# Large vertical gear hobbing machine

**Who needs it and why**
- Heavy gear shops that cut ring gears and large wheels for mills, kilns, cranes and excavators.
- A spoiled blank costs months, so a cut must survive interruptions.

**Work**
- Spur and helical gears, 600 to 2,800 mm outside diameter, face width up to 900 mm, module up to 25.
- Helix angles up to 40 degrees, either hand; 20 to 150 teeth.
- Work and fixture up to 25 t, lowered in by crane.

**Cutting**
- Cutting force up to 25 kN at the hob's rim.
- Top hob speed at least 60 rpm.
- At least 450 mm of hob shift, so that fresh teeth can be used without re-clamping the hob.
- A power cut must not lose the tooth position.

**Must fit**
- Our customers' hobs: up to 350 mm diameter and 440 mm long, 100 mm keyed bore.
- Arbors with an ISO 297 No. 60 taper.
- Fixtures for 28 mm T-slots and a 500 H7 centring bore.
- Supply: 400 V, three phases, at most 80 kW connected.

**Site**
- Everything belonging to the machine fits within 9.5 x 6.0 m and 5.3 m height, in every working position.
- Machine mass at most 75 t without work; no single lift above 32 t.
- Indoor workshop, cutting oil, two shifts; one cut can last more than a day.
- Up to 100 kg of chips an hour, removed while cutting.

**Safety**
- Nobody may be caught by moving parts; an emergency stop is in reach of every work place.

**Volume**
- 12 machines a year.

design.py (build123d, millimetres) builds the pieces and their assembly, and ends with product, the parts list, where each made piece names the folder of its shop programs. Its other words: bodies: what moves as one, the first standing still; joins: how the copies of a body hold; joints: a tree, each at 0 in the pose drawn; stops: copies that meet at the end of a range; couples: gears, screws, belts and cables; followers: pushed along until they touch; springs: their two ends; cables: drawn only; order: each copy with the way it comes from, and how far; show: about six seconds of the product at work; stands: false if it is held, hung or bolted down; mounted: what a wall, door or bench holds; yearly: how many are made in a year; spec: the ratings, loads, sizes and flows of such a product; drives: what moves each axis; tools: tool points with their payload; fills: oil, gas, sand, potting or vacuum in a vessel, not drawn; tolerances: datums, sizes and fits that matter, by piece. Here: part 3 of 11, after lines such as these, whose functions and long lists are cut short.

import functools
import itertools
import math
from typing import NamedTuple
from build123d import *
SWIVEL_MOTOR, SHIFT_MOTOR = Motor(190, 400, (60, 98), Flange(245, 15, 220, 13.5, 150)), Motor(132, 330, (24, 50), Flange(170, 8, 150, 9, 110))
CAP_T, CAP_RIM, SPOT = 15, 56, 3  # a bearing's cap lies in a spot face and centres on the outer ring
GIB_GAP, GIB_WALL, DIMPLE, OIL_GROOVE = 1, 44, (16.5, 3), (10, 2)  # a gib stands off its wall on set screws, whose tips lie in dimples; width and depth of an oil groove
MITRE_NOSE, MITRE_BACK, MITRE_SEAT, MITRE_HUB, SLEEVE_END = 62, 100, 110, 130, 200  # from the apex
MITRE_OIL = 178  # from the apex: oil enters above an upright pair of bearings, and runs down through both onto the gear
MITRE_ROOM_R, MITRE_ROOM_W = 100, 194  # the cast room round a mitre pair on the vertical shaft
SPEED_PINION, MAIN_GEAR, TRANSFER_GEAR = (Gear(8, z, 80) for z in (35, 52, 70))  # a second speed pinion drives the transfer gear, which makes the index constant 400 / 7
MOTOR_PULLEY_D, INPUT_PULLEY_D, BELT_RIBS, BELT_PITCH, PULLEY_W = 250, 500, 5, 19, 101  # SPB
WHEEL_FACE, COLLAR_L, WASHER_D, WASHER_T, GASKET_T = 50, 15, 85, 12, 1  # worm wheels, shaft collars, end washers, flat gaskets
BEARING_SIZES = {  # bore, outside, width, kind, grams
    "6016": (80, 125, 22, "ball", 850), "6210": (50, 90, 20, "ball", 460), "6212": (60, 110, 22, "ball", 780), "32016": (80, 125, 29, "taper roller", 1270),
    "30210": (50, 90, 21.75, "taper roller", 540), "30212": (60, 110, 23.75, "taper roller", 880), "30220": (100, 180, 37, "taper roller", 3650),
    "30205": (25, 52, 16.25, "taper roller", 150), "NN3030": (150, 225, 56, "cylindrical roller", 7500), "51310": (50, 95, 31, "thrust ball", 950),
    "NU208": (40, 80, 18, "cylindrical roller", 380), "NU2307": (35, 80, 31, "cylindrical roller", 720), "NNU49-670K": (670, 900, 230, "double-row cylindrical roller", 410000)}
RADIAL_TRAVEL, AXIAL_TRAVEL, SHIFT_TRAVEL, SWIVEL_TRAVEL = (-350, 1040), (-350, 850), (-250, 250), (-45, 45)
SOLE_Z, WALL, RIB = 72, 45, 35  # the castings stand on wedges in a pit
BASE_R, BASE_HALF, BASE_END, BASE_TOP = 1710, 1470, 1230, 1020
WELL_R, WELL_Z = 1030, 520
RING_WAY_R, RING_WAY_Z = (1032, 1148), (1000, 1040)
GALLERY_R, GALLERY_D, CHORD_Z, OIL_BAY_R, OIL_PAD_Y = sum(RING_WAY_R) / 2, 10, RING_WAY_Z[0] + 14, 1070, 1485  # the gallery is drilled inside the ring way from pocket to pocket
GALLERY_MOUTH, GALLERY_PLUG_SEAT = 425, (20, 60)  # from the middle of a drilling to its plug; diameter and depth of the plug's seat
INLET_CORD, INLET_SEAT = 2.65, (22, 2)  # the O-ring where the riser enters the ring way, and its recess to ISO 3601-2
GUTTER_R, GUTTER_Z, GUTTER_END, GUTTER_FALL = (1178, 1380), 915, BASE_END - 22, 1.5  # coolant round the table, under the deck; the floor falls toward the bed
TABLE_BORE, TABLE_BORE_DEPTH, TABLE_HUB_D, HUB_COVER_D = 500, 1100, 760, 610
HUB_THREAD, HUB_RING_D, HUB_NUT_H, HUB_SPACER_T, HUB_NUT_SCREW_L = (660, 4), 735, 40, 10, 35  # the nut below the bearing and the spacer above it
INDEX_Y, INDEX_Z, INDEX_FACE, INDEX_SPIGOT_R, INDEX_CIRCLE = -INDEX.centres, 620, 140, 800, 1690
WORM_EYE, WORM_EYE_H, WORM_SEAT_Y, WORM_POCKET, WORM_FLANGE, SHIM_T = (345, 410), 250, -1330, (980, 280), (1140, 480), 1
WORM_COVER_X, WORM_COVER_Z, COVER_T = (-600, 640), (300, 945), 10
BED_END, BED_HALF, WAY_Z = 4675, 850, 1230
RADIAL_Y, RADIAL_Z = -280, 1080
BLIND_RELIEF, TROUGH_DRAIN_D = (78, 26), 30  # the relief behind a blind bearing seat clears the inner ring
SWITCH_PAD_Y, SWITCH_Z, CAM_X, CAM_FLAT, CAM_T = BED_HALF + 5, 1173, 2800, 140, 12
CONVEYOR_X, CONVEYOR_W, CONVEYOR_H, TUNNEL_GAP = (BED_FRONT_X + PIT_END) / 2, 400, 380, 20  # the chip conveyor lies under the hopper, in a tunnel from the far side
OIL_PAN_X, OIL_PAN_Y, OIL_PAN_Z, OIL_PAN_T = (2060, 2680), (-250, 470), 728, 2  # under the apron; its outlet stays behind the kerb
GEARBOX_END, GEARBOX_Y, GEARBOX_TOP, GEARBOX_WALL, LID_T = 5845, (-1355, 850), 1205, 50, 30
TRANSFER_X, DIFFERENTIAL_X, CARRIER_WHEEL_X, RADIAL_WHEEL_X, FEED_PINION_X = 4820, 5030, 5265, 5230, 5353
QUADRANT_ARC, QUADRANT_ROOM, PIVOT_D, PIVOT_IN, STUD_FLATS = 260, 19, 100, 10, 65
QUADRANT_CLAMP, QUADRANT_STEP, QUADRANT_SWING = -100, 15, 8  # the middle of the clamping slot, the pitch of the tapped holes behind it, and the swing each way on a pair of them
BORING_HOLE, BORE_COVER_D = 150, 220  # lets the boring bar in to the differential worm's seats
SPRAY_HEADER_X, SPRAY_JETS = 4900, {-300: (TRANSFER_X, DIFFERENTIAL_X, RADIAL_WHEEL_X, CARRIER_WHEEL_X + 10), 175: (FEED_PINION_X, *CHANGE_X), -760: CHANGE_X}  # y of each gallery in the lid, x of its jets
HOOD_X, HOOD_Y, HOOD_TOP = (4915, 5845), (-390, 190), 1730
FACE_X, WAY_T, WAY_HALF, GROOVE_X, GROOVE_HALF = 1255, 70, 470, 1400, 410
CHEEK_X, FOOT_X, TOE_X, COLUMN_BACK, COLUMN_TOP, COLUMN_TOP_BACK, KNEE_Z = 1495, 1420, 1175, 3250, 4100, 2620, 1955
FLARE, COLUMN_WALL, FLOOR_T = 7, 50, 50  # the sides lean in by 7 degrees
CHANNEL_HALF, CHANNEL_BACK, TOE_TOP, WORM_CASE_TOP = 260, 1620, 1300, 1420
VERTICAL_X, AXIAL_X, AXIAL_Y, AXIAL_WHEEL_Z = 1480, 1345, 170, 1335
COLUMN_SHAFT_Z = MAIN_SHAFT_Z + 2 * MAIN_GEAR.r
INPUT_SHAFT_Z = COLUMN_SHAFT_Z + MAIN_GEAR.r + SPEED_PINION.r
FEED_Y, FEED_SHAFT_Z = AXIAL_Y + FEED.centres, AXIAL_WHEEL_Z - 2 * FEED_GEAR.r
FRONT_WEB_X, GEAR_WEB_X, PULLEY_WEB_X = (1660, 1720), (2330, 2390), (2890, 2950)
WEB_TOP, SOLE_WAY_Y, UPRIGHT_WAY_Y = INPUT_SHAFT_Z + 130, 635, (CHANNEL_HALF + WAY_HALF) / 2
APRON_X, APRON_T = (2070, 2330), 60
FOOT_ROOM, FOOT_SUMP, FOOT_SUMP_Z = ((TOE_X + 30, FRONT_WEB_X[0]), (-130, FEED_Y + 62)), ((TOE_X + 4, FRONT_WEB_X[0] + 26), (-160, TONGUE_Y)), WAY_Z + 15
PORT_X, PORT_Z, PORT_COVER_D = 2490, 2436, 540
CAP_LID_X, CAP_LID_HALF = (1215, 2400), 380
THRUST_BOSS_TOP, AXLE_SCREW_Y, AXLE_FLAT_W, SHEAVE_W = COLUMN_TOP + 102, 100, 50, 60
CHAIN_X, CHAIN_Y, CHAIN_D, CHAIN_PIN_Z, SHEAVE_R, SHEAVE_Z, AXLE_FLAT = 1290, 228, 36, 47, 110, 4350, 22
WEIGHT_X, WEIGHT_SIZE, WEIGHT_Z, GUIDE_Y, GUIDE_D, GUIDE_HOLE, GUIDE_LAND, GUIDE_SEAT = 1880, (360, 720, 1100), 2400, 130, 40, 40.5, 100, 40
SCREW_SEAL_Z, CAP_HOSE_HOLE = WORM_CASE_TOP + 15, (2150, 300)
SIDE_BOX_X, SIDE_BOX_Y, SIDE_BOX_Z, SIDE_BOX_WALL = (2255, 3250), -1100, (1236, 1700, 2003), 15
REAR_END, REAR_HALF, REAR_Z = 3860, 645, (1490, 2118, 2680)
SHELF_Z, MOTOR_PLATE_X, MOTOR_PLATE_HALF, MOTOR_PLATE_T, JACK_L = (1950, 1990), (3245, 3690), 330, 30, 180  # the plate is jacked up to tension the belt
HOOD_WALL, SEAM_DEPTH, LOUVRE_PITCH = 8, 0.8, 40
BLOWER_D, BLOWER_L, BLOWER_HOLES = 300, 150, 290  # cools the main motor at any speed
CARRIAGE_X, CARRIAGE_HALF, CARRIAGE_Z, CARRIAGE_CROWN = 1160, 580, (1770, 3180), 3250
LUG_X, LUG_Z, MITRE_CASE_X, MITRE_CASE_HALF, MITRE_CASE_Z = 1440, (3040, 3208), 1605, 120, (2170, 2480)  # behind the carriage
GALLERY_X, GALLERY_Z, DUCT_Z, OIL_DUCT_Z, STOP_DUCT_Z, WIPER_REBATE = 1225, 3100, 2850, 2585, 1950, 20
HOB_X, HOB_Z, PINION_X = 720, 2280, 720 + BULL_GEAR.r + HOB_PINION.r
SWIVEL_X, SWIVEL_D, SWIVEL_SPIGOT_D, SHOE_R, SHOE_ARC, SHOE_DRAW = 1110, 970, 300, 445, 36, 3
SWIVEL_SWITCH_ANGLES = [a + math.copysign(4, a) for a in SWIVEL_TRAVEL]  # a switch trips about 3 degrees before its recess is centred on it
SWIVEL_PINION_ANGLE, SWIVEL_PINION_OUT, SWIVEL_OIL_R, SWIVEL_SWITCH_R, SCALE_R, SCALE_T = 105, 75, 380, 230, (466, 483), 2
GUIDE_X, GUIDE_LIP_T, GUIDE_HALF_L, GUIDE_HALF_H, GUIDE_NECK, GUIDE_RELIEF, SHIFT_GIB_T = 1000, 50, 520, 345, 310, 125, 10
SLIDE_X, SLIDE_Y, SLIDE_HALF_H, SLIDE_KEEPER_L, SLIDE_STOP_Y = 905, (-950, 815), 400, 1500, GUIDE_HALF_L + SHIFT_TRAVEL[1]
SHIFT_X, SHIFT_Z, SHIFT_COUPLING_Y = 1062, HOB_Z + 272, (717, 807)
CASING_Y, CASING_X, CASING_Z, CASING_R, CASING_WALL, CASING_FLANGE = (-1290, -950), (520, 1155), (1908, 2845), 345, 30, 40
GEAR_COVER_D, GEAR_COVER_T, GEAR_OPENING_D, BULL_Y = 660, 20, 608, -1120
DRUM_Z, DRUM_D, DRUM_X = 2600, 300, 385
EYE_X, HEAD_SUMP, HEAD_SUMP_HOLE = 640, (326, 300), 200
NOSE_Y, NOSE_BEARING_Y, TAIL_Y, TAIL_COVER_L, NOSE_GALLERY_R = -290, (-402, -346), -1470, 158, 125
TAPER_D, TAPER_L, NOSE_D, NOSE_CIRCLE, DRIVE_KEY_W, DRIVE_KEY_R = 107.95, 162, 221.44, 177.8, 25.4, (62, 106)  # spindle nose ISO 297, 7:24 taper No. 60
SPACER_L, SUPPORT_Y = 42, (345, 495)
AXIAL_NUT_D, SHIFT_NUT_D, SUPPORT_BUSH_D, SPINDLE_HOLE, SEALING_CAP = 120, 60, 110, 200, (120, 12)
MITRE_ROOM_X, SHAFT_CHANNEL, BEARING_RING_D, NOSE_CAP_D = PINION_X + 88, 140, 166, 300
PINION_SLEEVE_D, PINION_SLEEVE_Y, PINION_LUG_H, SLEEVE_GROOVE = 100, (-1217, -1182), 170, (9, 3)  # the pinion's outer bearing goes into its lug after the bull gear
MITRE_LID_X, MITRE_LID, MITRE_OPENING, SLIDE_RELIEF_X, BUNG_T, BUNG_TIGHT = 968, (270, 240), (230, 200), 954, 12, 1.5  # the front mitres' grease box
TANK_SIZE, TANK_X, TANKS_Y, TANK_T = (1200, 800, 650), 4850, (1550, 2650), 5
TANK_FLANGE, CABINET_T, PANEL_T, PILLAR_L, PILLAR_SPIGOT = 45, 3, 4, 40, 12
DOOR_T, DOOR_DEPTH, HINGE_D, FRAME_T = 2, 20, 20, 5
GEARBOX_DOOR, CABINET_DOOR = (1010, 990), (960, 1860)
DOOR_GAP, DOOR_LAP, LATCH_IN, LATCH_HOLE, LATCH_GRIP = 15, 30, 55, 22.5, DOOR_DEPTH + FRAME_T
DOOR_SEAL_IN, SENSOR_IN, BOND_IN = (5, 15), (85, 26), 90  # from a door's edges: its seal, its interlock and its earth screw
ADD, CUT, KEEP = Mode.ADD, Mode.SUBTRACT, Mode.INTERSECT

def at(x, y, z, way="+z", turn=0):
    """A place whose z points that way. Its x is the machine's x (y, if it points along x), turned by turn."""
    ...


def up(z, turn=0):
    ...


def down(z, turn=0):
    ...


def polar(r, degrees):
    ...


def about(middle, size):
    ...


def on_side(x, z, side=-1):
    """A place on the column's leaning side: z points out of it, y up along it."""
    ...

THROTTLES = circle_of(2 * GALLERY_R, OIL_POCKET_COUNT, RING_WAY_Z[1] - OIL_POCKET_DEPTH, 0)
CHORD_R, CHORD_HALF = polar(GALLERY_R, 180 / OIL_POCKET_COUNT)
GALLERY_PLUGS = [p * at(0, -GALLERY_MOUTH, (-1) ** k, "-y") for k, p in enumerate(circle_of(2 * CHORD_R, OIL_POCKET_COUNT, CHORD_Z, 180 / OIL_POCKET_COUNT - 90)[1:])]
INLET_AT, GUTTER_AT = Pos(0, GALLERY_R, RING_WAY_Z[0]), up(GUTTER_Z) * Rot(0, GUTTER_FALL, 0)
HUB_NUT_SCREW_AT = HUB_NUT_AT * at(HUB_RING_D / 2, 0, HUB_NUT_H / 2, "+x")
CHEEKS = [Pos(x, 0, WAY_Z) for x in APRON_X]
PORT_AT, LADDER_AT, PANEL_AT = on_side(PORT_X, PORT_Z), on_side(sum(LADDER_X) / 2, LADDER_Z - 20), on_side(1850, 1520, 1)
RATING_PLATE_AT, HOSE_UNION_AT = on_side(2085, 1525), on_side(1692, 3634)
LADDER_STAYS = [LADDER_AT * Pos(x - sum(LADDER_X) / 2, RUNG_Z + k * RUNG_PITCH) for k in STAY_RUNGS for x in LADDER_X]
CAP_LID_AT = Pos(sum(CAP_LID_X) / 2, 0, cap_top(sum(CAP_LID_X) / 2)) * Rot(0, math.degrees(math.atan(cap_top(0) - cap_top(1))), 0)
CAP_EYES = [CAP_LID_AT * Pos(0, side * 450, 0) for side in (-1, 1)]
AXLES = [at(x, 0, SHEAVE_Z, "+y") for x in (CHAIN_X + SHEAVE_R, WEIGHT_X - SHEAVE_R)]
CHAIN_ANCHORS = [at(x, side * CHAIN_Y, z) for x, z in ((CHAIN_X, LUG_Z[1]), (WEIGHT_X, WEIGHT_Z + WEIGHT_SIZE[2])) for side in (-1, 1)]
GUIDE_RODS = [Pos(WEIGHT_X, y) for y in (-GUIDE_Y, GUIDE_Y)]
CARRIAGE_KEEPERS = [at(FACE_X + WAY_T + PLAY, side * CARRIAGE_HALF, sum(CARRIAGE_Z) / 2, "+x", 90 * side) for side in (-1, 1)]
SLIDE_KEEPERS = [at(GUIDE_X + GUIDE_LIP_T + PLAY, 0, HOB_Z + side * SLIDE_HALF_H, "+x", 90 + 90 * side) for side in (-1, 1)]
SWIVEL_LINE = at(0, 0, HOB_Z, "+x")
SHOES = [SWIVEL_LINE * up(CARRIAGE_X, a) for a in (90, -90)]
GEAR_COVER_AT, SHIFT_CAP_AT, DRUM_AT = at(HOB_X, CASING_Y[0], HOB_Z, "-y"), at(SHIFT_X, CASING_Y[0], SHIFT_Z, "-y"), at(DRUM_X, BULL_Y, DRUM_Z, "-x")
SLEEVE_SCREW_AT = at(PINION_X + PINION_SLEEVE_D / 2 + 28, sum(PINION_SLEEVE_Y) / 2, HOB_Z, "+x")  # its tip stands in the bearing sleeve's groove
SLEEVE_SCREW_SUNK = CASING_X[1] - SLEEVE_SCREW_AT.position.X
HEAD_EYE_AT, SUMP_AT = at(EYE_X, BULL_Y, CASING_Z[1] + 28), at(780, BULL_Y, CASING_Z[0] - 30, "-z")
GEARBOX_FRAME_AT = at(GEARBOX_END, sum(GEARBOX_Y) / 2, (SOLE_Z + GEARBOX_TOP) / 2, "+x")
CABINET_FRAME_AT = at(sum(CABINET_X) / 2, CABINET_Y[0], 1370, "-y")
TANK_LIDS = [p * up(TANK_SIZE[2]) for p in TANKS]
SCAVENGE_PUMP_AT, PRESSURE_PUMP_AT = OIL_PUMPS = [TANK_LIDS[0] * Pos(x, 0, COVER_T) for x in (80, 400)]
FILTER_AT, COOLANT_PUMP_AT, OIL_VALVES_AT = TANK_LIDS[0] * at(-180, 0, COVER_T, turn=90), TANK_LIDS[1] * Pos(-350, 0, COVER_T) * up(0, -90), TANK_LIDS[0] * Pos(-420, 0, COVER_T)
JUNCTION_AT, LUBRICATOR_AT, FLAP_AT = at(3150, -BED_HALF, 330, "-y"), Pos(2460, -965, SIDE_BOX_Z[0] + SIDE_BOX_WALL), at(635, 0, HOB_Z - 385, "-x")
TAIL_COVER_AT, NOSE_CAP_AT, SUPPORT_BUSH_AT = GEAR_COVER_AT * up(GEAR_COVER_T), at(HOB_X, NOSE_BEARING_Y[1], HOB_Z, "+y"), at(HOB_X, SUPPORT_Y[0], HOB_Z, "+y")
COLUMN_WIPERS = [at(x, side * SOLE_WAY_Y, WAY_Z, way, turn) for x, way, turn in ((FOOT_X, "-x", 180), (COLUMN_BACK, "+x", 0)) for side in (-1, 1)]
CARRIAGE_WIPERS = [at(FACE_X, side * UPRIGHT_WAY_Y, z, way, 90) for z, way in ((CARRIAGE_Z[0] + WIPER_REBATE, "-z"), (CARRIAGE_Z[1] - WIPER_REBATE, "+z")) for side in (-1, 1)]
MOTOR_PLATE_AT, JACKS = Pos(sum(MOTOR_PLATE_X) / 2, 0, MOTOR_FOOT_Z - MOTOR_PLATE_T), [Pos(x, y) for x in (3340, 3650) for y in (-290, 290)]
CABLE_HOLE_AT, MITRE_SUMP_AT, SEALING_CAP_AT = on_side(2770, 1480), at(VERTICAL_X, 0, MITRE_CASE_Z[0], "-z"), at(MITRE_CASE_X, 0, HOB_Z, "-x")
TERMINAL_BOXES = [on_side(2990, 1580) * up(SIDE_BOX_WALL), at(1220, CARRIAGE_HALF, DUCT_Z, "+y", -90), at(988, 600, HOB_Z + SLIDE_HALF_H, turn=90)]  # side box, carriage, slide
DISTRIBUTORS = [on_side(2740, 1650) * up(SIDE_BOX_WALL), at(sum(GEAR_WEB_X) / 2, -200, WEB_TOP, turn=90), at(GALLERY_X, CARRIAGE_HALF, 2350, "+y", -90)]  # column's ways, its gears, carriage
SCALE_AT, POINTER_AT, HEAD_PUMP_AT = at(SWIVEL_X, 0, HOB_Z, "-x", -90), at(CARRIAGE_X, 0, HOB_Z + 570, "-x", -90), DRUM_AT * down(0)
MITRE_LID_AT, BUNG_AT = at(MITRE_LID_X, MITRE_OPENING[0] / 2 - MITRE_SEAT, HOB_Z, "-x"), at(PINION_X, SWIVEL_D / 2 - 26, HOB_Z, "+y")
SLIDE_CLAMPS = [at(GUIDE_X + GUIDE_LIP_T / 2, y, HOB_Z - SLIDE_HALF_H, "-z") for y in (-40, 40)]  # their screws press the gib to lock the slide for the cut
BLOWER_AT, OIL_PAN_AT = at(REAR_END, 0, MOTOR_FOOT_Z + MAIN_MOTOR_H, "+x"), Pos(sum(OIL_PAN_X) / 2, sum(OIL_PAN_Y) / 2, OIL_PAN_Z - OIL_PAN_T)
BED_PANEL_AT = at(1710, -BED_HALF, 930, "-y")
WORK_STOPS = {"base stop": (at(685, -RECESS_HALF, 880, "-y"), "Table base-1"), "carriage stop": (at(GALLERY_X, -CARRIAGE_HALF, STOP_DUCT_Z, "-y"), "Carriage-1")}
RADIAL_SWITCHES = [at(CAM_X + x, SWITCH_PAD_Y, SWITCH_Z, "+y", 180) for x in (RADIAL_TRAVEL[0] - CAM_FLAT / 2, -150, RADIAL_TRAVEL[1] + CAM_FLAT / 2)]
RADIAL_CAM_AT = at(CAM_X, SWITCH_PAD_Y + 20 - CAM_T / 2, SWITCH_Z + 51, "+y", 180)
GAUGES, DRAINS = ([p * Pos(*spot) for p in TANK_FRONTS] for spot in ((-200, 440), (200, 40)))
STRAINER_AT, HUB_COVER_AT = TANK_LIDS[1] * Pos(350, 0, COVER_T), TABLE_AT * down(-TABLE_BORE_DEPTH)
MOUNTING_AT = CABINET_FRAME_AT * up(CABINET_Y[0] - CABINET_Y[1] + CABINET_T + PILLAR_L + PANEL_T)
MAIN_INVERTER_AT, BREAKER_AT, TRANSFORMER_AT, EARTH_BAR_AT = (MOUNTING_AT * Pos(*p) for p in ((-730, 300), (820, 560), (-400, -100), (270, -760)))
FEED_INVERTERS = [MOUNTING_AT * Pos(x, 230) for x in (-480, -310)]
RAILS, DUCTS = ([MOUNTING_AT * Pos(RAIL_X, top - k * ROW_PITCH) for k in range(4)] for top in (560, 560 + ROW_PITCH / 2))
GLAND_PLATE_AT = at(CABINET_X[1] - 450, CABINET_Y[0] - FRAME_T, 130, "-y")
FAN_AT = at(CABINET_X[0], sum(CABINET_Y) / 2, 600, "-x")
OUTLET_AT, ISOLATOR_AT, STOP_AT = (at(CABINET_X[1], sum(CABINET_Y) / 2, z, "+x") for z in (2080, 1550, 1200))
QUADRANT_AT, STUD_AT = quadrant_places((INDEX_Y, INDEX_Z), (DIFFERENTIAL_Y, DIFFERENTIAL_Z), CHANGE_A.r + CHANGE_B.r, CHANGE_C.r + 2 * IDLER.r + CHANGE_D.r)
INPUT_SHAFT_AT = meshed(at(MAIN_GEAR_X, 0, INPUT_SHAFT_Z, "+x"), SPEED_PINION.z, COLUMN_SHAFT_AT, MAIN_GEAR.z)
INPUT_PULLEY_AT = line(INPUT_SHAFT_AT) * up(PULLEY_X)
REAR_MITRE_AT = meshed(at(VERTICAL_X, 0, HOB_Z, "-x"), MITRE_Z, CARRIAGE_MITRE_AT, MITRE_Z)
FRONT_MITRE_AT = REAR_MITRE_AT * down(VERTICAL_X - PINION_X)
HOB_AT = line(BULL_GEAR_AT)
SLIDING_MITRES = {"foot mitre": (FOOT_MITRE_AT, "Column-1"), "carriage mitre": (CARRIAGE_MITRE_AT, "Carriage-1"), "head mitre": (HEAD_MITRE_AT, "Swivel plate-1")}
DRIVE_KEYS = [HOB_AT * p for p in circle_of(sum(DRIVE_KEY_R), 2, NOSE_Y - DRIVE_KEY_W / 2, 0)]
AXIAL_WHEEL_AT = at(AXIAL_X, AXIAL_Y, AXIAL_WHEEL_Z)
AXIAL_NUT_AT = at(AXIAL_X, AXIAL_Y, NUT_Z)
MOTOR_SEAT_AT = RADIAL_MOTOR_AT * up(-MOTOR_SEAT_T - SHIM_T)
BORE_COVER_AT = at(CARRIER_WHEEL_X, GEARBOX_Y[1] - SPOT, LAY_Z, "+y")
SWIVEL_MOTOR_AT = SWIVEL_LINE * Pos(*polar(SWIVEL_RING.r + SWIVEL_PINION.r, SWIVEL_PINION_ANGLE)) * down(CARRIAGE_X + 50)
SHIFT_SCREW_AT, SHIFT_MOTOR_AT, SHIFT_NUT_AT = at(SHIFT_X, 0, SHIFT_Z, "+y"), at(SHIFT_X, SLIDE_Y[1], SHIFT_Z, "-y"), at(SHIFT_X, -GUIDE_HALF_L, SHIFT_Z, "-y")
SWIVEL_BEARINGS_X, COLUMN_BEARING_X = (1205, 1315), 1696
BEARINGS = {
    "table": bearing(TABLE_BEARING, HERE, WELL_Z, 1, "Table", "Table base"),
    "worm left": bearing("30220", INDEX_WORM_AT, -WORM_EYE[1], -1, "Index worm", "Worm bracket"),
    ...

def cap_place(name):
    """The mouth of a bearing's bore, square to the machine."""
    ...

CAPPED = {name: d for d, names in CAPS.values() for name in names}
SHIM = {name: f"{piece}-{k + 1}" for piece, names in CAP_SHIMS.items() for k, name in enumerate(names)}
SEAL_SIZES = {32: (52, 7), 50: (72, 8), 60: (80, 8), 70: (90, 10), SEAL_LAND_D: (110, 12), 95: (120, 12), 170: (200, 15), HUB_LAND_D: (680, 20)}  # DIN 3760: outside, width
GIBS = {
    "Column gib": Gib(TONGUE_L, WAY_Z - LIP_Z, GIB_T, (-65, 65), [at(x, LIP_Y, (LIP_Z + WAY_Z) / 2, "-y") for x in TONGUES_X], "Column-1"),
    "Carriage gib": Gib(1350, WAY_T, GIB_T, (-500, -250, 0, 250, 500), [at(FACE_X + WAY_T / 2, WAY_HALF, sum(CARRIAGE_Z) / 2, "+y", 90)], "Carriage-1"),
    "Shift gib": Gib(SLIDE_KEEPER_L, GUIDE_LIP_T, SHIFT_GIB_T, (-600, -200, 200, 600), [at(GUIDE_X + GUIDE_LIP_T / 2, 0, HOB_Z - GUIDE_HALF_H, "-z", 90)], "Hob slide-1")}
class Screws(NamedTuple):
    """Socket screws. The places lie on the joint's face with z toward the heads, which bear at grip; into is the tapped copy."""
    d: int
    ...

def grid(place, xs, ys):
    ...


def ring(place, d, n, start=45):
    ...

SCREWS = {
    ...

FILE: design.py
    "motor hood": Screws(8, 20, HOOD_WALL, [at(x, side * (REAR_HALF - HOOD_WALL), REAR_Z[1] + 20, way) for side, way in ((-1, "-y"), (1, "+y")) for x in (3330, 3720)], "Motor bracket-1"),
    "side box": Screws(16, 40, 15, [on_side(x, z) for x in (2380, 3120) for z in (1380, 1620)], "Column-1"),
    "side hood": Screws(8, 20, HOOD_WALL, [at(x, SIDE_BOX_Y + HOOD_WALL, SIDE_BOX_Z[1] + 18, "-y") for x in (2560, 2962)], "Side box-1"),
    "lubricator": Screws(6, 16, 4, grid(LUBRICATOR_AT, (-161, 161), (0,)), "Side box-1"),
    "port cover": Screws(12, 35, 15, ring(PORT_AT, PORT_COVER_D - 50, 4), "Column-1"),
    "rating plate": Screws(6, 16, 3, grid(RATING_PLATE_AT, (-66, 66), (0,)), "Column-1"),
    "ladder": Screws(12, 30, COVER_T, [p * Pos(0, -45) for p in LADDER_STAYS], "Column-1"),
    "control panel": Screws(8, 20, 5, grid(PANEL_AT, (-265, 265), (-150, 150)), "Column-1"),
    "cap": Screws(24, 90, FLOOR_T, grid(up(COLUMN_TOP), (1560, 1950, 2340), (-405, 405)), "Column-1"),
    "cap lid": Screws(8, 20, 5, grid(CAP_LID_AT, (-560, 560), (15 - CAP_LID_HALF, CAP_LID_HALF - 15)), "Column cap-1"),
    "axles": Screws(16, 50, 25, [Pos(0, y, -AXLE_FLAT) * at(*p.position) for p in AXLES for y in (-AXLE_SCREW_Y, AXLE_SCREW_Y)], "Column cap-1"),
    "carriage keepers": Screws(24, 90, 50, [p * Pos(x, 45) for p in CARRIAGE_KEEPERS for x in range(-625, 626, 250)], "Carriage-1"),
    "axial nut": Screws(12, 45, 24, grid(AXIAL_NUT_AT * down(24), (-60, 60), (-36, 36)), "Carriage-1"),
    **{f"slide keeper {k}": Screws(16, 50, 25, [p * Pos(x, 24) * down(0) for x in range(-700, 701, 200)], f"Slide keeper-{k + 1}") for k, p in enumerate(SLIDE_KEEPERS)},
    **{f"shoe {k}": Screws(24, 90, CARRIAGE_X - SWIVEL_X, [p * Pos(*polar(SHOE_R, a)) * down(0) for a in about(0, SHOE_ARC - 8)], f"Clamp shoe-{k + 1}") for k, p in enumerate(SHOES)},
    "shift nut": Screws(8, 30, 14, ring(SHIFT_NUT_AT, 82, 4), "Swivel plate-1"),
    "shift motor": Screws(8, 20, SHIFT_MOTOR.flange.thick, ring(SHIFT_MOTOR_AT * down(0), SHIFT_MOTOR.flange.circle, 4), "Hob slide-1"),
    "swivel motor": Screws(12, 35, SWIVEL_MOTOR.flange.thick, ring(SWIVEL_MOTOR_AT * down(0), SWIVEL_MOTOR.flange.circle, 4), "Carriage-1"),
    "casing": Screws(20, 70, CASING_FLANGE, ring(at(HOB_X, CASING_Y[1], HOB_Z, "-y"), 340, 6, 0), "Hob slide-1"),
    "bearing sleeve": Screws(8, 30, 0, [SLEEVE_SCREW_AT], "Gear casing-1"),
    "gear cover": Screws(8, 30, 11, ring(GEAR_COVER_AT, GEAR_COVER_D - 28, 10, 18), "Gear casing-1"),
    "tail cover": Screws(8, 20, 6, ring(TAIL_COVER_AT, 215, 4), "Gear cover-1"),
    "shift cap": Screws(8, 20, 6, ring(SHIFT_CAP_AT, 125, 4), "Gear casing-1"),
    "drum cover": Screws(8, 20, 7, ring(DRUM_AT, DRUM_D - 36, 4), "Gear casing-1"),
    "head sump": Screws(12, 30, COVER_T, grid(SUMP_AT, (-140, 140), (-125, 125)), "Gear casing-1"),
    "support": Screws(20, 70, 40, [at(SLIDE_X, y, HOB_Z + dz, "-x") for y in (SUPPORT_Y[0] + 35, SUPPORT_Y[1] - 35) for dz in (-220, 220)], "Hob slide-1"),
    "deflector": Screws(8, 20, 4, [at(SLIDE_X, y, HOB_Z - 290, "-x") for y in (-80, 80)], "Hob slide-1"),
    "flap": Screws(6, 16, 5, grid(FLAP_AT, (-80, 80), (0,)), "Chip deflector-1"),
    "coolant valve": Screws(8, 20, 8, [at(SLIDE_X, y, HOB_Z + 350, "-x") for y in (-65, 65)], "Hob slide-1"),
    **{name: Screws(16, 40, WASHER_T, [place], shaft) for name, place, shaft in (
        ("speed pinion", INPUT_SHAFT_AT * down(-SPEED_PINION.face / 2), "Input shaft-1"), ("input pulley", INPUT_PULLEY_AT * up(PULLEY_W / 2), "Input shaft-1"),
        ("axial wheel", AXIAL_WHEEL_AT * down(-WHEEL_FACE / 2), "Axial screw-1"), ("rear mitre", REAR_MITRE_AT * down(MITRE_NOSE), "Swivel shaft-1"), ("front mitre", FRONT_MITRE_AT * down(MITRE_NOSE), "Swivel shaft-1"))},
    **{name: Screws(6, 16, 6, ring(at(*place.position, way) * down(MITRE_SEAT), 150, 4), housing) for (name, (place, housing)), way in zip(SLIDING_MITRES.items(), ("+z", "+z", "-y"))},
    "mitre sump": Screws(8, 20, 5, grid(MITRE_SUMP_AT, (-145, 80), (-108, 108)), "Carriage-1"),
    "mitre lid": Screws(6, 16, 3, grid(MITRE_LID_AT, (-125, 0, 125), (-110, 110)), "Swivel plate-1"),
    **{f"oil pan {k}": Screws(8, 20, OIL_PAN_T, [at(x + APRON_T / 2, 85, OIL_PAN_Z, "-z")], f"Apron cheek-{k + 1}") for k, x in enumerate(APRON_X)},
    "blower": Screws(6, 16, 6, grid(BLOWER_AT, about(0, BLOWER_HOLES), about(0, BLOWER_HOLES)), "Motor hood-1"),
    "bed panel": Screws(8, 20, 5, grid(BED_PANEL_AT, (-265, 265), (-150, 150)), "Bed-1"),

    **{name: Screws(4, 12, 4, grid(place, (0,), (-44, 44)), host) for name, (place, host) in WORK_STOPS.items()},
    "column wipers": Screws(5, 12, 3, [q for p in COLUMN_WIPERS for q in grid(p, (-100, 100), (16,))], "Column-1"),
    "carriage wipers": Screws(5, 12, 3, [q for p in CARRIAGE_WIPERS for q in grid(p, (-50, 50), (16,))], "Carriage-1"),
    **{f"terminal box {k}": Screws(6, 16, 4, grid(p, (-90, 90), (0,)), host) for k, (p, host) in enumerate(zip(TERMINAL_BOXES, ("Side box-1", "Carriage-1", "Hob slide-1")))},
    **{f"distributor {k}": Screws(6, 16, 4, grid(p, (-55, 55), (0,)), host) for k, (p, host) in enumerate(zip(DISTRIBUTORS, ("Side box-1", "Column-1", "Carriage-1")))},
    "scale": Screws(4, 12, SCALE_T, [SCALE_AT * Pos(*polar(SCALE_R[0] + 5, a)) for a in (-37.5, 37.5)], "Swivel plate-1"),
    "pointer": Screws(6, 16, 3, grid(POINTER_AT, (-10, 10), (0,)), "Carriage-1"),
    "nose cap": Screws(8, 30, 17, ring(NOSE_CAP_AT, 260, 4), "Hob slide-1"),
    "drive keys": Screws(12, 30, 12, DRIVE_KEYS, "Hob spindle-1"),
    "head pump": Screws(8, 20, 8, ring(HEAD_PUMP_AT, 130, 4), "Drum cover-1"),
    "oil pumps": Screws(12, 30, 15, [p for pump in OIL_PUMPS for p in ring(pump, 265, 4)], "Oil tank lid-1"),
    "conveyor": Screws(12, 30, COVER_T, grid(at(CONVEYOR_X, BED_HALF, CONVEYOR_H - 60, "+y"), about(0, CONVEYOR_W + 100), (0,)), "Bed-1"),
    "filter": Screws(8, 20, 8, grid(FILTER_AT, (0,), (-57.5, 57.5)), "Oil tank lid-1"),
    "oil valves": Screws(8, 20, 8, grid(OIL_VALVES_AT, (0,), (-135, 135)), "Oil tank lid-1"),
    "coolant pump": Screws(6, 16, 6, ring(COOLANT_PUMP_AT, 160, 4), "Coolant tank lid-1"),
    "hub cover": Screws(12, 30, COVER_T, ring(HUB_COVER_AT, TABLE_BORE + 60, 6), "Table-1"),
    "radial switches": Screws(5, 50, 42, [q for p in RADIAL_SWITCHES for q in grid(p, (-15, 15), (0,))], "Bed-1"),
    "radial cam": Screws(12, 30, CAM_T, grid(RADIAL_CAM_AT, (-60, 60), (45,)), "Column-1"),
    **{f"tank lid {k}": Screws(8, 20, COVER_T, grid(p, (-540, 540), about(0, TANK_SIZE[1] + 54)), f"Tank shell-{k + 1}") for k, p in enumerate(TANK_LIDS)},
    **{f"pillar {k}": Screws(8, 20, PANEL_T, [p], f"Panel pillar-{k + 1}") for k, p in enumerate(grid(MOUNTING_AT * up(-PANEL_T), (-920, 0, 920), (-820, 820)))},
    "main inverter": Screws(8, 20, 4, grid(MAIN_INVERTER_AT, (-100, 100), (-328, 328)), "Mounting panel-1"),
    "feed inverters": Screws(4, 12, 4, [q for p in FEED_INVERTERS for q in grid(p, (0,), (-86, 86))], "Mounting panel-1"),
    "breaker": Screws(4, 12, 6, grid(BREAKER_AT, (-17.5, 17.5), (-55, 55))[::3], "Mounting panel-1"),
    "transformer": Screws(6, 16, 3, grid(TRANSFORMER_AT, (-68, 68), (-70, 70)), "Mounting panel-1"),
    "rails": Screws(4, 12, 1, [q for p in RAILS for q in grid(p, (-375, 375), (0,))], "Mounting panel-1"),
    "ducts": Screws(4, 12, 2, [q for p in DUCTS for q in grid(p, (-350, 350), (0,))], "Mounting panel-1"),
    "earth bar": Screws(8, 20, 5, grid(EARTH_BAR_AT, (-180, 180), (0,)), "Mounting panel-1"),
    "gland plate": Screws(6, 16, PANEL_T, grid(GLAND_PLATE_AT, (-215, 215), (-70, 70)), "Cabinet front-1"),
    "fans": Screws(4, 12, 4, [q for p in (FAN_AT, OUTLET_AT) for q in grid(p, (-154, 154), (0,))], "Cabinet shell-1"),
    "isolator": Screws(6, 16, 4, grid(ISOLATOR_AT, (0,), (-165, 165)), "Cabinet shell-1"),
    "stop button": Screws(4, 12, 4, grid(STOP_AT, (0,), (-44, 44)), "Cabinet shell-1"),
    **{name: Screws(12, 35, CAP_T, ring(cap_place(name) * up(-SPOT), BEARING_SIZES[BEARINGS[name].size][1] + 32, 4), BEARINGS[name].housing) for name in CAPPED}}
PITCHES = {4: 0.7, 5: 0.8, 6: 1, 8: 1.25, 12: 1.75, 16: 2, 20: 2.5, 24: 3, 30: 3.5, 36: 4, 48: 5}
CLEARANCE = {4: 4.5, 5: 5.5, 6: 6.6, 8: 9, 12: 13.5, 16: 17.5, 20: 22, 24: 26, 30: 33}
HEADS = {4: (7, 3), 5: (8.5, 4), 6: (10, 5), 8: (13, 6), 12: (18, 10), 16: (24, 14), 20: (30, 17), 24: (36, 19), 30: (45, 22)}  # ISO 4762: diameter, key


class Gasket(NamedTuple):
    """Lies on its place under a screwed plate; outside and opening are a diameter, or spans in x and y."""
    place: Location
    outside: object
    opening: object


GASKETS = {  # by joint
    "hub cover": Gasket(HUB_COVER_AT, HUB_COVER_D, TABLE_BORE),
    "bore cover": Gasket(BORE_COVER_AT, BORE_COVER_D, BORING_HOLE),
    "foot sump": Gasket(up(FOOT_SUMP_Z - GASKET_T), tuple((a + 1, b - 1) for a, b in FOOT_SUMP), FOOT_ROOM),
    "mitre sump": Gasket(MITRE_SUMP_AT, ((-190, MITRE_CASE_X - VERTICAL_X), about(0, 2 * MITRE_CASE_HALF)), ((SWIVEL_BEARINGS_X[1] - VERTICAL_X, MITRE_ROOM_R), about(0, MITRE_ROOM_W))),
    "mitre lid": Gasket(MITRE_LID_AT, *(tuple(about(0, size) for size in sizes) for sizes in (MITRE_LID, MITRE_OPENING))),
    "head sump": Gasket(SUMP_AT, tuple(about(0, size) for size in HEAD_SUMP), HEAD_SUMP_HOLE)}


# ---------------------------------------------------------------- ports for oil, coolant, cables and sensors
G_QUARTER, G_HALF, G_ONE, G_LARGE = (13.157, 1.337, 12), (20.955, 1.814, 14), (33.249, 2.309, 16), (47.803, 2.309, 20)  # ISO 228 G1/4 to G1 1/2: diameter, pitch, length
FITTINGS = {"Hose union 4": G_QUARTER, "Hose union 8": G_QUARTER, "Hose union 12": G_ONE, "Hose union 25": G_ONE, "Hose elbow": G_LARGE, "Grease nipple": G_QUARTER,
            "Banjo union": G_QUARTER, "Gallery plug": G_QUARTER, "Tank plug": G_HALF, "Drain plug": G_ONE, "Filler breather": G_ONE,
            "Gland M20": (20, 1.5, 6), "Gland M25": (25, 1.5, 8), "Gland M50": (50, 1.5, 10), "Door sensor": (12, 1, 40), "Proximity switch": (18, 1, 51), "Level switch": (18, 1, 55), "Restrictor": (6, 1, 8)}


class Port(NamedTuple):
    """A fitting screwed into its host from +z, and the drilling (diameter, depth) behind it."""
    piece: str
    place: Location
    host: str
    drilling: tuple = None


def base_port(piece, z, d=30, to_r=OIL_BAY_R - 5):
    return Port(piece, at(0, OIL_PAD_Y, z, "+y"), "Table base-1", (d, OIL_PAD_Y - to_r))


SPRAY_Z = GEARBOX_TOP + LID_T / 2
CABLE_ENTRIES = {"Gland M50": (-140, 35, 90, ["supply", "main motor"]), "Gland M25": (40, 35, 55, ["head motors", "column controls", "earth"]),
                 "Gland M20": (-175, -40, 35, ["switch 0", "switch 1", "switch 2", "radial motor", "feed motor", "doors", "oil pump", "scavenge pump", "valves", "return pump", "coolant pump"])}
HANGING_LINES = {  # under the side box: gland, x, y, the line's diameter
    "motor cable": ("Gland M50", 2990, -1025, 35), "head cable": ("Gland M25", 3065, -1025, 16), "control cable": ("Gland M25", 3130, -1025, 16), "earth cable": ("Gland M20", 3190, -1025, 12),
    "oil hose": ("Gland M25", 3065, -945, 16), "coolant hose": ("Gland M50", 2990, -945, 30)}
LOOP_GLANDS = {"power loop": ("Gland M25", 1590), "signal loop": ("Gland M20", 1640), "oil loop": ("Gland M20", 1690)}  # in the column's far side, to the carriage
LOOP_Z, SWITCH_WELL, SWITCH_SET_BACK = 3000, (36, 40), 55  # a proximity switch stands in its well, its face 4 from what it senses
PORTS = {
    "gutter flush": base_port("Hose union 12", BASE_TOP - 35, 15, GUTTER_R[1] - 10), "ring way": base_port("Hose union 12", 820, to_r=GALLERY_R - 10),
    **{f"throttle {k}": Port("Restrictor", p, "Ring way-1", (3, p.position.Z - CHORD_Z)) for k, p in enumerate(THROTTLES)},  # from the gallery to each pocket
    **{f"ring gallery {k}": Port("Gallery plug", p, "Ring way-1", (GALLERY_D, round(GALLERY_MOUTH + CHORD_HALF + 2 * GALLERY_D))) for k, p in enumerate(GALLERY_PLUGS)},
    "overflow": base_port("Hose union 25", INDEX_Z - 5), "well drain": base_port("Drain plug", WELL_Z + 30),
    "spray": Port("Hose union 8", at(SPRAY_HEADER_X, GEARBOX_Y[1], SPRAY_Z, "+y"), "Gearbox lid-1", (11, GEARBOX_Y[1] - min(SPRAY_JETS))),
    **{f"gallery {k}": Port("Gallery plug", at(GEARBOX_END, y, SPRAY_Z, "+x"), "Gearbox lid-1", (10, GEARBOX_END - TRANSFER_X + 10)) for k, y in enumerate(SPRAY_JETS)},
    "gearbox filler": Port("Filler breather", at(5150, 600, GEARBOX_TOP + LID_T), "Gearbox lid-1", (25, LID_T)),
    "gearbox sump": Port("Hose union 25", at(5200, GEARBOX_Y[1] - SPOT, SOLE_Z + GEARBOX_WALL + 20, "+y"), "Gearbox housing-1", (25, GEARBOX_WALL)),
    **{name: Port("Gland M20", at(x, GEARBOX_Y[1] - SPOT, z, "+y"), "Gearbox housing-1", (16, GEARBOX_WALL)) for name, x, z in (("feed motor entry", 5540, 700), ("doors entry", 5740, 1116))},
    "sump level": Port("Level switch", at(5110, GEARBOX_Y[1] - SPOT, SOLE_Z + GEARBOX_WALL + 40, "+y"), "Gearbox housing-1"),  # just under the doors' sill
    "radial motor entry": Port("Gland M20", at(5480, HOOD_Y[1], 1380, "+y"), "Feed hood-1"),
    **{f"{name} sensor {k}": Port("Door sensor", frame * Pos(side * (DOOR_GAP + SENSOR_IN[0]), door[1] / 2 - SENSOR_IN[1], FRAME_T), host) for name, frame, door, host in (
        ("door", GEARBOX_FRAME_AT, GEARBOX_DOOR, "Gearbox door frame-1"), ("cabinet", CABINET_FRAME_AT, CABINET_DOOR, "Cabinet front-1")) for k, side in enumerate((1, -1))},
    **{f"tank filler {k}": Port("Filler breather", p * Pos(-180, -300, COVER_T), lid) for k, (p, lid) in enumerate(zip(TANK_LIDS, ("Oil tank lid-1", "Coolant tank lid-1")))},
    **{f"tank drain {k}": Port("Tank plug", p * up(25), f"Drain boss-{k + 1}", (19.5, 25)) for k, p in enumerate(DRAINS)},
    **{name: Port(piece, GLAND_PLATE_AT * Pos(x + k * step, y, PANEL_T), "Gland plate-1") for piece, (x, y, step, names) in CABLE_ENTRIES.items() for k, name in enumerate(names)},
    **{name: Port(piece, at(x, y, SIDE_BOX_Z[0], "-z"), "Side box-1", (FITTINGS[piece][0] - 1.5, SIDE_BOX_WALL)) for name, (piece, x, y, _) in HANGING_LINES.items()},
    **{name: Port(piece, on_side(x, LOOP_Z, 1), "Column-1", (18, COLUMN_WALL)) for name, (piece, x) in LOOP_GLANDS.items()},
    "coolant elbow": Port("Hose elbow", HOSE_UNION_AT * up(20, -120), "Column-1", (38, COLUMN_WALL + 20)),
    **{name: Port("Hose union 4", Pos(x, y, WAY_Z + FLOOR_T), "Column-1", (G_QUARTER[0], FLOOR_T))  # tapped through the floor
       for name, x, y in (("near way", 2440, -SOLE_WAY_Y), ("far way", 2440, SOLE_WAY_Y), ("radial nut", sum(GEAR_WEB_X) / 2, RADIAL_Y))},
    **{name: Port("Hose union 4", at(web[1], y, z, "+x"), "Column-1", (5, web[1] - web[0]))
       for name, web, y, z in (("gear jet", GEAR_WEB_X, -105, 1545), ("feed jet", GEAR_WEB_X, 280, 1475))},
    "foot mitres": Port("Banjo union", at(FRONT_WEB_X[0], 0, COLUMN_SHAFT_Z + MITRE_OIL, "+x"), "Column-1", (10, FRONT_WEB_X[0] - VERTICAL_X - 50)),
    "input bearing": Port("Hose union 4", Pos(GEAR_WEB_X[0] + 22, 0, WEB_TOP), "Column-1", (6, 82)),
    "pulley bearing": Port("Hose union 4", Pos(PULLEY_WEB_X[0] + 15, 0, WEB_TOP - 4) * Rot(0, -15, 0), "Column-1", (6, 82)),
    "thrust bearings": Port("Hose union 4", Pos(AXIAL_X + 72, AXIAL_Y, THRUST_BOSS_TOP - 2) * Rot(0, 60, 0), "Column cap-1", (5, 35)),
    "foot drain": Port("Tank plug", at(TOE_X, 0, FOOT_SUMP_Z + 20, "-x"), "Column-1", (16, 31)),
    **{f"axial switch {k}": Port("Proximity switch", at(MITRE_CASE_X + SWITCH_SET_BACK, 80, z, "+x"), "Column-1")  # lower limit, home, upper limit
       for k, z in enumerate((MITRE_CASE_Z[0] + AXIAL_TRAVEL[0] + 10, 2600, MITRE_CASE_Z[1] + AXIAL_TRAVEL[1] - 10))},
    "carriage ways": Port("Hose union 4", at(GALLERY_X, CARRIAGE_HALF, GALLERY_Z, "+y"), "Carriage-1", (10, CARRIAGE_HALF + UPRIGHT_WAY_Y + 10)),
    "swivel face": Port("Hose union 4", at(GALLERY_X, CARRIAGE_HALF, HOB_Z + SWIVEL_OIL_R, "+y"), "Carriage-1", (10, CARRIAGE_HALF + 10)),
    "rear mitres": Port("Hose union 4", at(VERTICAL_X, MITRE_CASE_HALF, HOB_Z + MITRE_OIL, "+y"), "Carriage-1", (5, MITRE_CASE_HALF - 50)),
    "front mitres": Port("Grease nipple", at(PINION_X, GUIDE_HALF_L, HOB_Z - 88, "+y"), "Swivel plate-1", (8, GUIDE_HALF_L - MITRE_SEAT)),
    **{f"swivel switch {k}": Port("Proximity switch", SWIVEL_LINE * Pos(*polar(SWIVEL_SWITCH_R, 90 + a), CARRIAGE_X + SWITCH_SET_BACK), "Carriage-1") for k, a in enumerate(SWIVEL_SWITCH_ANGLES)},
    "shift ways": Port("Hose union 4", at(SLIDE_X, 200, SHIFT_Z, "-x"), "Hob slide-1", (8, GUIDE_X - SLIDE_X)),
    "nose bearing": Port("Gallery plug", Pos(HOB_X, NOSE_BEARING_Y[0] - 10, HOB_Z + 150 - SPOT), "Hob slide-1", (8, 50)),
    **{f"shift switch {k}": Port("Proximity switch", at(GUIDE_X - SWITCH_SET_BACK, side * (SLIDE_STOP_Y - 5), HOB_Z + z, "-x"), "Hob slide-1")
       for k, (side, z) in enumerate(((-1, 250), (1, 150)))},
    "nose gallery": Port("Banjo union", at(HOB_X, CASING_Y[1] - CASING_FLANGE, HOB_Z + NOSE_GALLERY_R, "-y", 90), "Gear casing-1", (8, CASING_FLANGE)),
    "pump entry": Port("Gland M20", at(800, CASING_Y[1], 2760, "+y"), "Gear casing-1", (16, CASING_FLANGE)),
    "head filler": Port("Tank plug", at(830, CASING_Y[1], 2020, "+y"), "Gear casing-1", (16, CASING_FLANGE)),  # at the oil's level
    "support bush": Port("Grease nipple", at(HOB_X - 115, sum(SUPPORT_Y) / 2, HOB_Z, "-x"), "Outboard support-1", (6, 62))}
SHIFT_NUT_OIL_Y = 40 - GUIDE_HALF_L
DRILLINGS = {  # oil holes, wells and ducts: mouth, diameter, depth
    "Ring way-1": [(INLET_AT * down(0), GALLERY_D - 2, CHORD_Z + 2 - RING_WAY_Z[0])],
    "Gear casing-1": [(SLEEVE_SCREW_AT * up(SLEEVE_SCREW_SUNK), 15, SLEEVE_SCREW_SUNK)],
    "Apron cheek-1": [(CHEEKS[0] * Pos(APRON_T / 2, RADIAL_Y), 6, 82)],
    "Column cap-1": [(at(*CAP_HOSE_HOLE, COLUMN_TOP, "-z"), 20, FLOOR_T)],
    "Radial nut-1": [(Pos(APRON_X[1] + APRON_T / 2, RADIAL_Y, RADIAL_Z + 70), 6, 30)],
    "Axial nut-1": [(at(AXIAL_X - 60, AXIAL_Y, GALLERY_Z, "-x"), 6, 30)],
    "Shift nut-1": [(at(SHIFT_X - 30, SHIFT_NUT_OIL_Y, SHIFT_Z, "-x"), 6, 15)],
    "Support bush-1": [(at(HOB_X - 55.5, sum(SUPPORT_Y) / 2, HOB_Z, "-x"), 6, 18)],
    "Carriage-1": [
        *((at(FACE_X, side * UPRIGHT_WAY_Y, GALLERY_Z, "+x"), 6, FACE_X - GALLERY_X) for side in (-1, 1)), (at(LUG_X, AXIAL_Y, GALLERY_Z, "+x"), 6, LUG_X - GALLERY_X),
        (at(CARRIAGE_X, 0, HOB_Z + SWIVEL_OIL_R, "-x"), 6, GALLERY_X - CARRIAGE_X), (TERMINAL_BOXES[1], 36, CARRIAGE_HALF - CHANNEL_HALF + 20),
        (at(GALLERY_X, CARRIAGE_HALF, OIL_DUCT_Z, "+y"), 16, CARRIAGE_HALF - CHANNEL_HALF + 20), (at(GALLERY_X, -CARRIAGE_HALF, STOP_DUCT_Z, "-y"), 16, 2 * CARRIAGE_HALF),
        *((PORTS[f"swivel switch {k}"].place * up(SWITCH_WELL[1]), *SWITCH_WELL) for k in (0, 1)), *((p * up(45), 40, 45) for p in GIBS["Carriage gib"].screws)],
    "Swivel plate-1": [(at(GUIDE_X, SHIFT_NUT_OIL_Y, SHIFT_Z, "-x"), 6, 35), (at(CARRIAGE_X, 0, HOB_Z + SWIVEL_SWITCH_R, "+x"), 36, 12)],  # the second trips the swivel's switches
    "Hob slide-1": [
        (at(HOB_X, SLIDE_Y[0], HOB_Z + NOSE_GALLERY_R, "-y"), 10, NOSE_BEARING_Y[0] - 4 - SLIDE_Y[0]),
        *((PORTS[f"shift switch {k}"].place * up(SWITCH_WELL[1]), *SWITCH_WELL) for k in (0, 1))]}
BORES = {  # seats of nuts, bushes, seals and spigots, and the holes before and behind the bearings' seats: mouth, diameter, depth
    "Ring way-1": [(INLET_AT * down(0), *INLET_SEAT), *((p * up(GALLERY_PLUG_SEAT[1]), *GALLERY_PLUG_SEAT) for p in GALLERY_PLUGS)],
    "Gearbox lid-1": [(MOTOR_SEAT_AT, BEARING_SIZES["30210"][1], MOTOR_SEAT_AT.position.Z - GEARBOX_TOP)],
    "Column-1": [
        (PORTS["pulley bearing"].place * up(10), 26, 10), (cap_place("foot mitre 1"), 110, SLEEVE_END - MITRE_SEAT),
        (Pos(AXIAL_X, AXIAL_Y, SCREW_SEAL_Z), 110, SCREW_SEAL_Z - WORM_CASE_TOP + 35), *((p * up(WAY_Z + FLOOR_T), GUIDE_D, GUIDE_SEAT) for p in GUIDE_RODS),
        *((at(web[1], 0, INPUT_SHAFT_Z, "+x"), d, web[1] - web[0]) for web, d in ((PULLEY_WEB_X, 110), (GEAR_WEB_X, 100))),
        *((at(web[1], 0, COLUMN_SHAFT_Z, "+x"), d, web[1] - web[0]) for web, d in ((GEAR_WEB_X, 110), ((COLUMN_BEARING_X, FRONT_WEB_X[1]), 110), (FRONT_WEB_X, 100))),
        *((at(web[0], FEED_Y, AXIAL_WHEEL_Z, "-x"), d, web[1] - web[0]) for web, d in (((TOE_X, TOE_X + 30), 90), (FRONT_WEB_X, 90), (GEAR_WEB_X, 78)))],
    "Column cap-1": [
        (PORTS["thrust bearings"].place * up(20), 26, 20), (cap_place("axial thrust lower"), 55, THRUST_BOSS_TOP - COLUMN_TOP), (cap_place("vertical shaft head"), BLIND_RELIEF[0], FLOOR_T), *((p * down(COLUMN_TOP), GUIDE_D, 35) for p in GUIDE_RODS)],
    "Carriage-1": [
        (at(CARRIAGE_X, 0, HOB_Z, "-x"), SWIVEL_SPIGOT_D, SWIVEL_BEARINGS_X[0] - CARRIAGE_X), (cap_place("swivel shaft front"), 100, SWIVEL_BEARINGS_X[1] - SWIVEL_BEARINGS_X[0]),
        (SEALING_CAP_AT * down(0), SEALING_CAP[0], MITRE_CASE_X - VERTICAL_X - MITRE_ROOM_R), (cap_place("carriage mitre 1"), 110, MITRE_CASE_Z[1] - HOB_Z - MITRE_SEAT),
        (Pos(AXIAL_X, AXIAL_Y, LUG_Z[1]), AXIAL_NUT_D, LUG_Z[1] - LUG_Z[0]), (SWIVEL_MOTOR_AT * down(-45), SWIVEL_MOTOR.flange.d + 5, 45), (SWIVEL_MOTOR_AT * down(0), SWIVEL_MOTOR.flange.spigot, 50)],
    "Swivel plate-1": [
        (at(SWIVEL_BEARINGS_X[0] - 3, 0, HOB_Z, "+x"), 184, SWIVEL_BEARINGS_X[0] - 3 - MITRE_ROOM_X), (cap_place("head mitre 1"), 110, SLEEVE_END - MITRE_SEAT), (SHIFT_NUT_AT, SHIFT_NUT_D, 82),
        *((mouth, 48, GUIDE_HALF_L) for mouth in (SHIFT_NUT_AT, SHIFT_NUT_AT * down(-2 * GUIDE_HALF_L)))],
    "Hob slide-1": [
        (at(HOB_X, SLIDE_Y[0], HOB_Z, "-y"), SPINDLE_HOLE, NOSE_BEARING_Y[0] - SLIDE_Y[0]), (SHIFT_MOTOR_AT * down(0), SHIFT_MOTOR.flange.spigot, SLIDE_Y[1] - SLIDE_STOP_Y),
        (PORTS["nose bearing"].place * up(SPOT), 24, SPOT)],
    "Gear casing-1": [
        (GEAR_COVER_AT, GEAR_OPENING_D, CASING_WALL), (cap_place("pinion inner"), 100, CASING_FLANGE), (cap_place("pinion outer"), PINION_SLEEVE_D, PINION_SLEEVE_Y[1] - PINION_SLEEVE_Y[0]),
        (SHIFT_SCREW_AT * up(CASING_Y[1]), SEAL_SIZES[32][0], CASING_FLANGE), (SHIFT_CAP_AT, 44, 50)],
    "Outboard support-1": [(at(HOB_X, SUPPORT_Y[1], HOB_Z, "+y"), SUPPORT_BUSH_D, SUPPORT_Y[1] - SUPPORT_Y[0])]}
OIL_GROOVES = {  # along the x of each place, which lies on the way: place, length
    "Column-1": [(at((FOOT_X + COLUMN_BACK) / 2, side * SOLE_WAY_Y, WAY_Z, "-z"), 1700) for side in (-1, 1)],
    "Carriage-1": [(at(FACE_X, side * UPRIGHT_WAY_Y, sum(CARRIAGE_Z) / 2, "+x", 90), 1290) for side in (-1, 1)],
    "Swivel plate-1": [(at(GUIDE_X, 0, z, "-x"), 1000) for z in (SHIFT_Z, 2 * HOB_Z - SHIFT_Z)] + [(at(GUIDE_X, 200, HOB_Z + side * 188, "-x", 90), 170) for side in (-1, 1)]}  # down past the mitres


class Tap(NamedTuple):
    """A tapped hole from its place along -z."""
    place: Location
    d: float
    pitch: float
    deep: float
    core = property(lambda t: round(t.d - t.pitch, 1) if t.d < 15 else math.floor(2 * (t.d - t.pitch) + 0.2) / 2)
    drilled = property(lambda t: t.deep + 2 * t.pitch)

TAPS = {  # for the index quadrant's other settings, set screws, jack studs, chain anchors, clamp screws, lifting eyes and cutter heads
    "Gearbox housing-1": [Tap(QUADRANT_AT * Pos(*polar(QUADRANT_ARC, QUADRANT_CLAMP + k * QUADRANT_STEP)), 20, PITCHES[20], 34) for k in (-3, -2, 0, 2)],
    "Hub nut-1": [Tap(HUB_NUT_SCREW_AT, 12, PITCHES[12], (HUB_RING_D - HUB_THREAD[0]) / 2 + 4.5)],
    "Motor bracket-1": [Tap(p * up(SHELF_Z[1]), 24, PITCHES[24], SHELF_Z[1] - SHELF_Z[0]) for p in JACKS],
    "Carriage-1": [Tap(p, 24, PITCHES[24], 56) for p in CHAIN_ANCHORS[:2]], "Column cap-1": [Tap(p, 36, PITCHES[36], 60) for p in CAP_EYES],
    "Hob slide-1": [Tap(p, 16, PITCHES[16], GIB_WALL) for p in SLIDE_CLAMPS], "Outboard support-1": [Tap(Pos(SLIDE_X - 18, sum(SUPPORT_Y) / 2, HOB_Z + 260), 12, PITCHES[12], 25)],
    "Gear casing-1": [Tap(HEAD_EYE_AT, 48, PITCHES[48], 76)], "Hob spindle-1": [Tap(p, 20, PITCHES[20], 28) for p in ring(HOB_AT * up(NOSE_Y), NOSE_CIRCLE, 4)]}


def taps_for(*names):
    return [Tap(p, s.d, PITCHES[s.d], math.ceil(s.length - s.grip + 1.5 * PITCHES[s.d])) for s in map(SCREWS.get, names) for p in s.places]


def taps_of(copy):
    ports = [(p.place, *FITTINGS[p.piece]) for p in PORTS.values() if p.host == copy]
    others = TAPS.get(copy, []) + [Tap(p, 16, PITCHES[16], GIB_WALL) for gib in GIBS.values() if gib.host == copy for p in gib.screws]
    return taps_for(*(name for name, s in SCREWS.items() if s.into == copy)) + [Tap(place, d, pitch, math.ceil(length + 1.5 * pitch)) for place, d, pitch, length in ports] + others


def drillings_of(copy):
    return [(p.place, *p.drilling) for p in PORTS.values() if p.host == copy and p.drilling] + DRILLINGS.get(copy, [])


def oil_groove(length):
    with BuildSketch(mode=Mode.PRIVATE) as slot:
        SlotOverall(length, OIL_GROOVE[0])
    return Solid.extrude(slot.sketch.face(), (0, 0, -OIL_GROOVE[1]))


def tapped(taps):
    section = lambda t: [(0, 0), (t.d / 2, 0), (t.d / 2, -t.deep), (t.core / 2, -t.deep), (t.core / 2, -t.drilled), (0, -t.drilled)]
    add([t.place * Solid.revolve(Plane.XZ * Face(Wire.make_polygon(section(t))), 360, Axis.Z) for t in taps], mode=CUT)


def bores_of(copy):
    """A copy's bearing seats and the spot faces for their caps: (mouth, diameter, depth)."""
    own = {name: BEARING_SIZES[b.size] for name, b in BEARINGS.items() if b.housing == copy}
    return [(cap_place(name), size[1] + CAP_RIM + 2, SPOT + SHIM_T * (name in SHIM)) for name, size in own.items() if name in CAPPED] + [(cap_place(name), *size[1:3]) for name, size in own.items()]
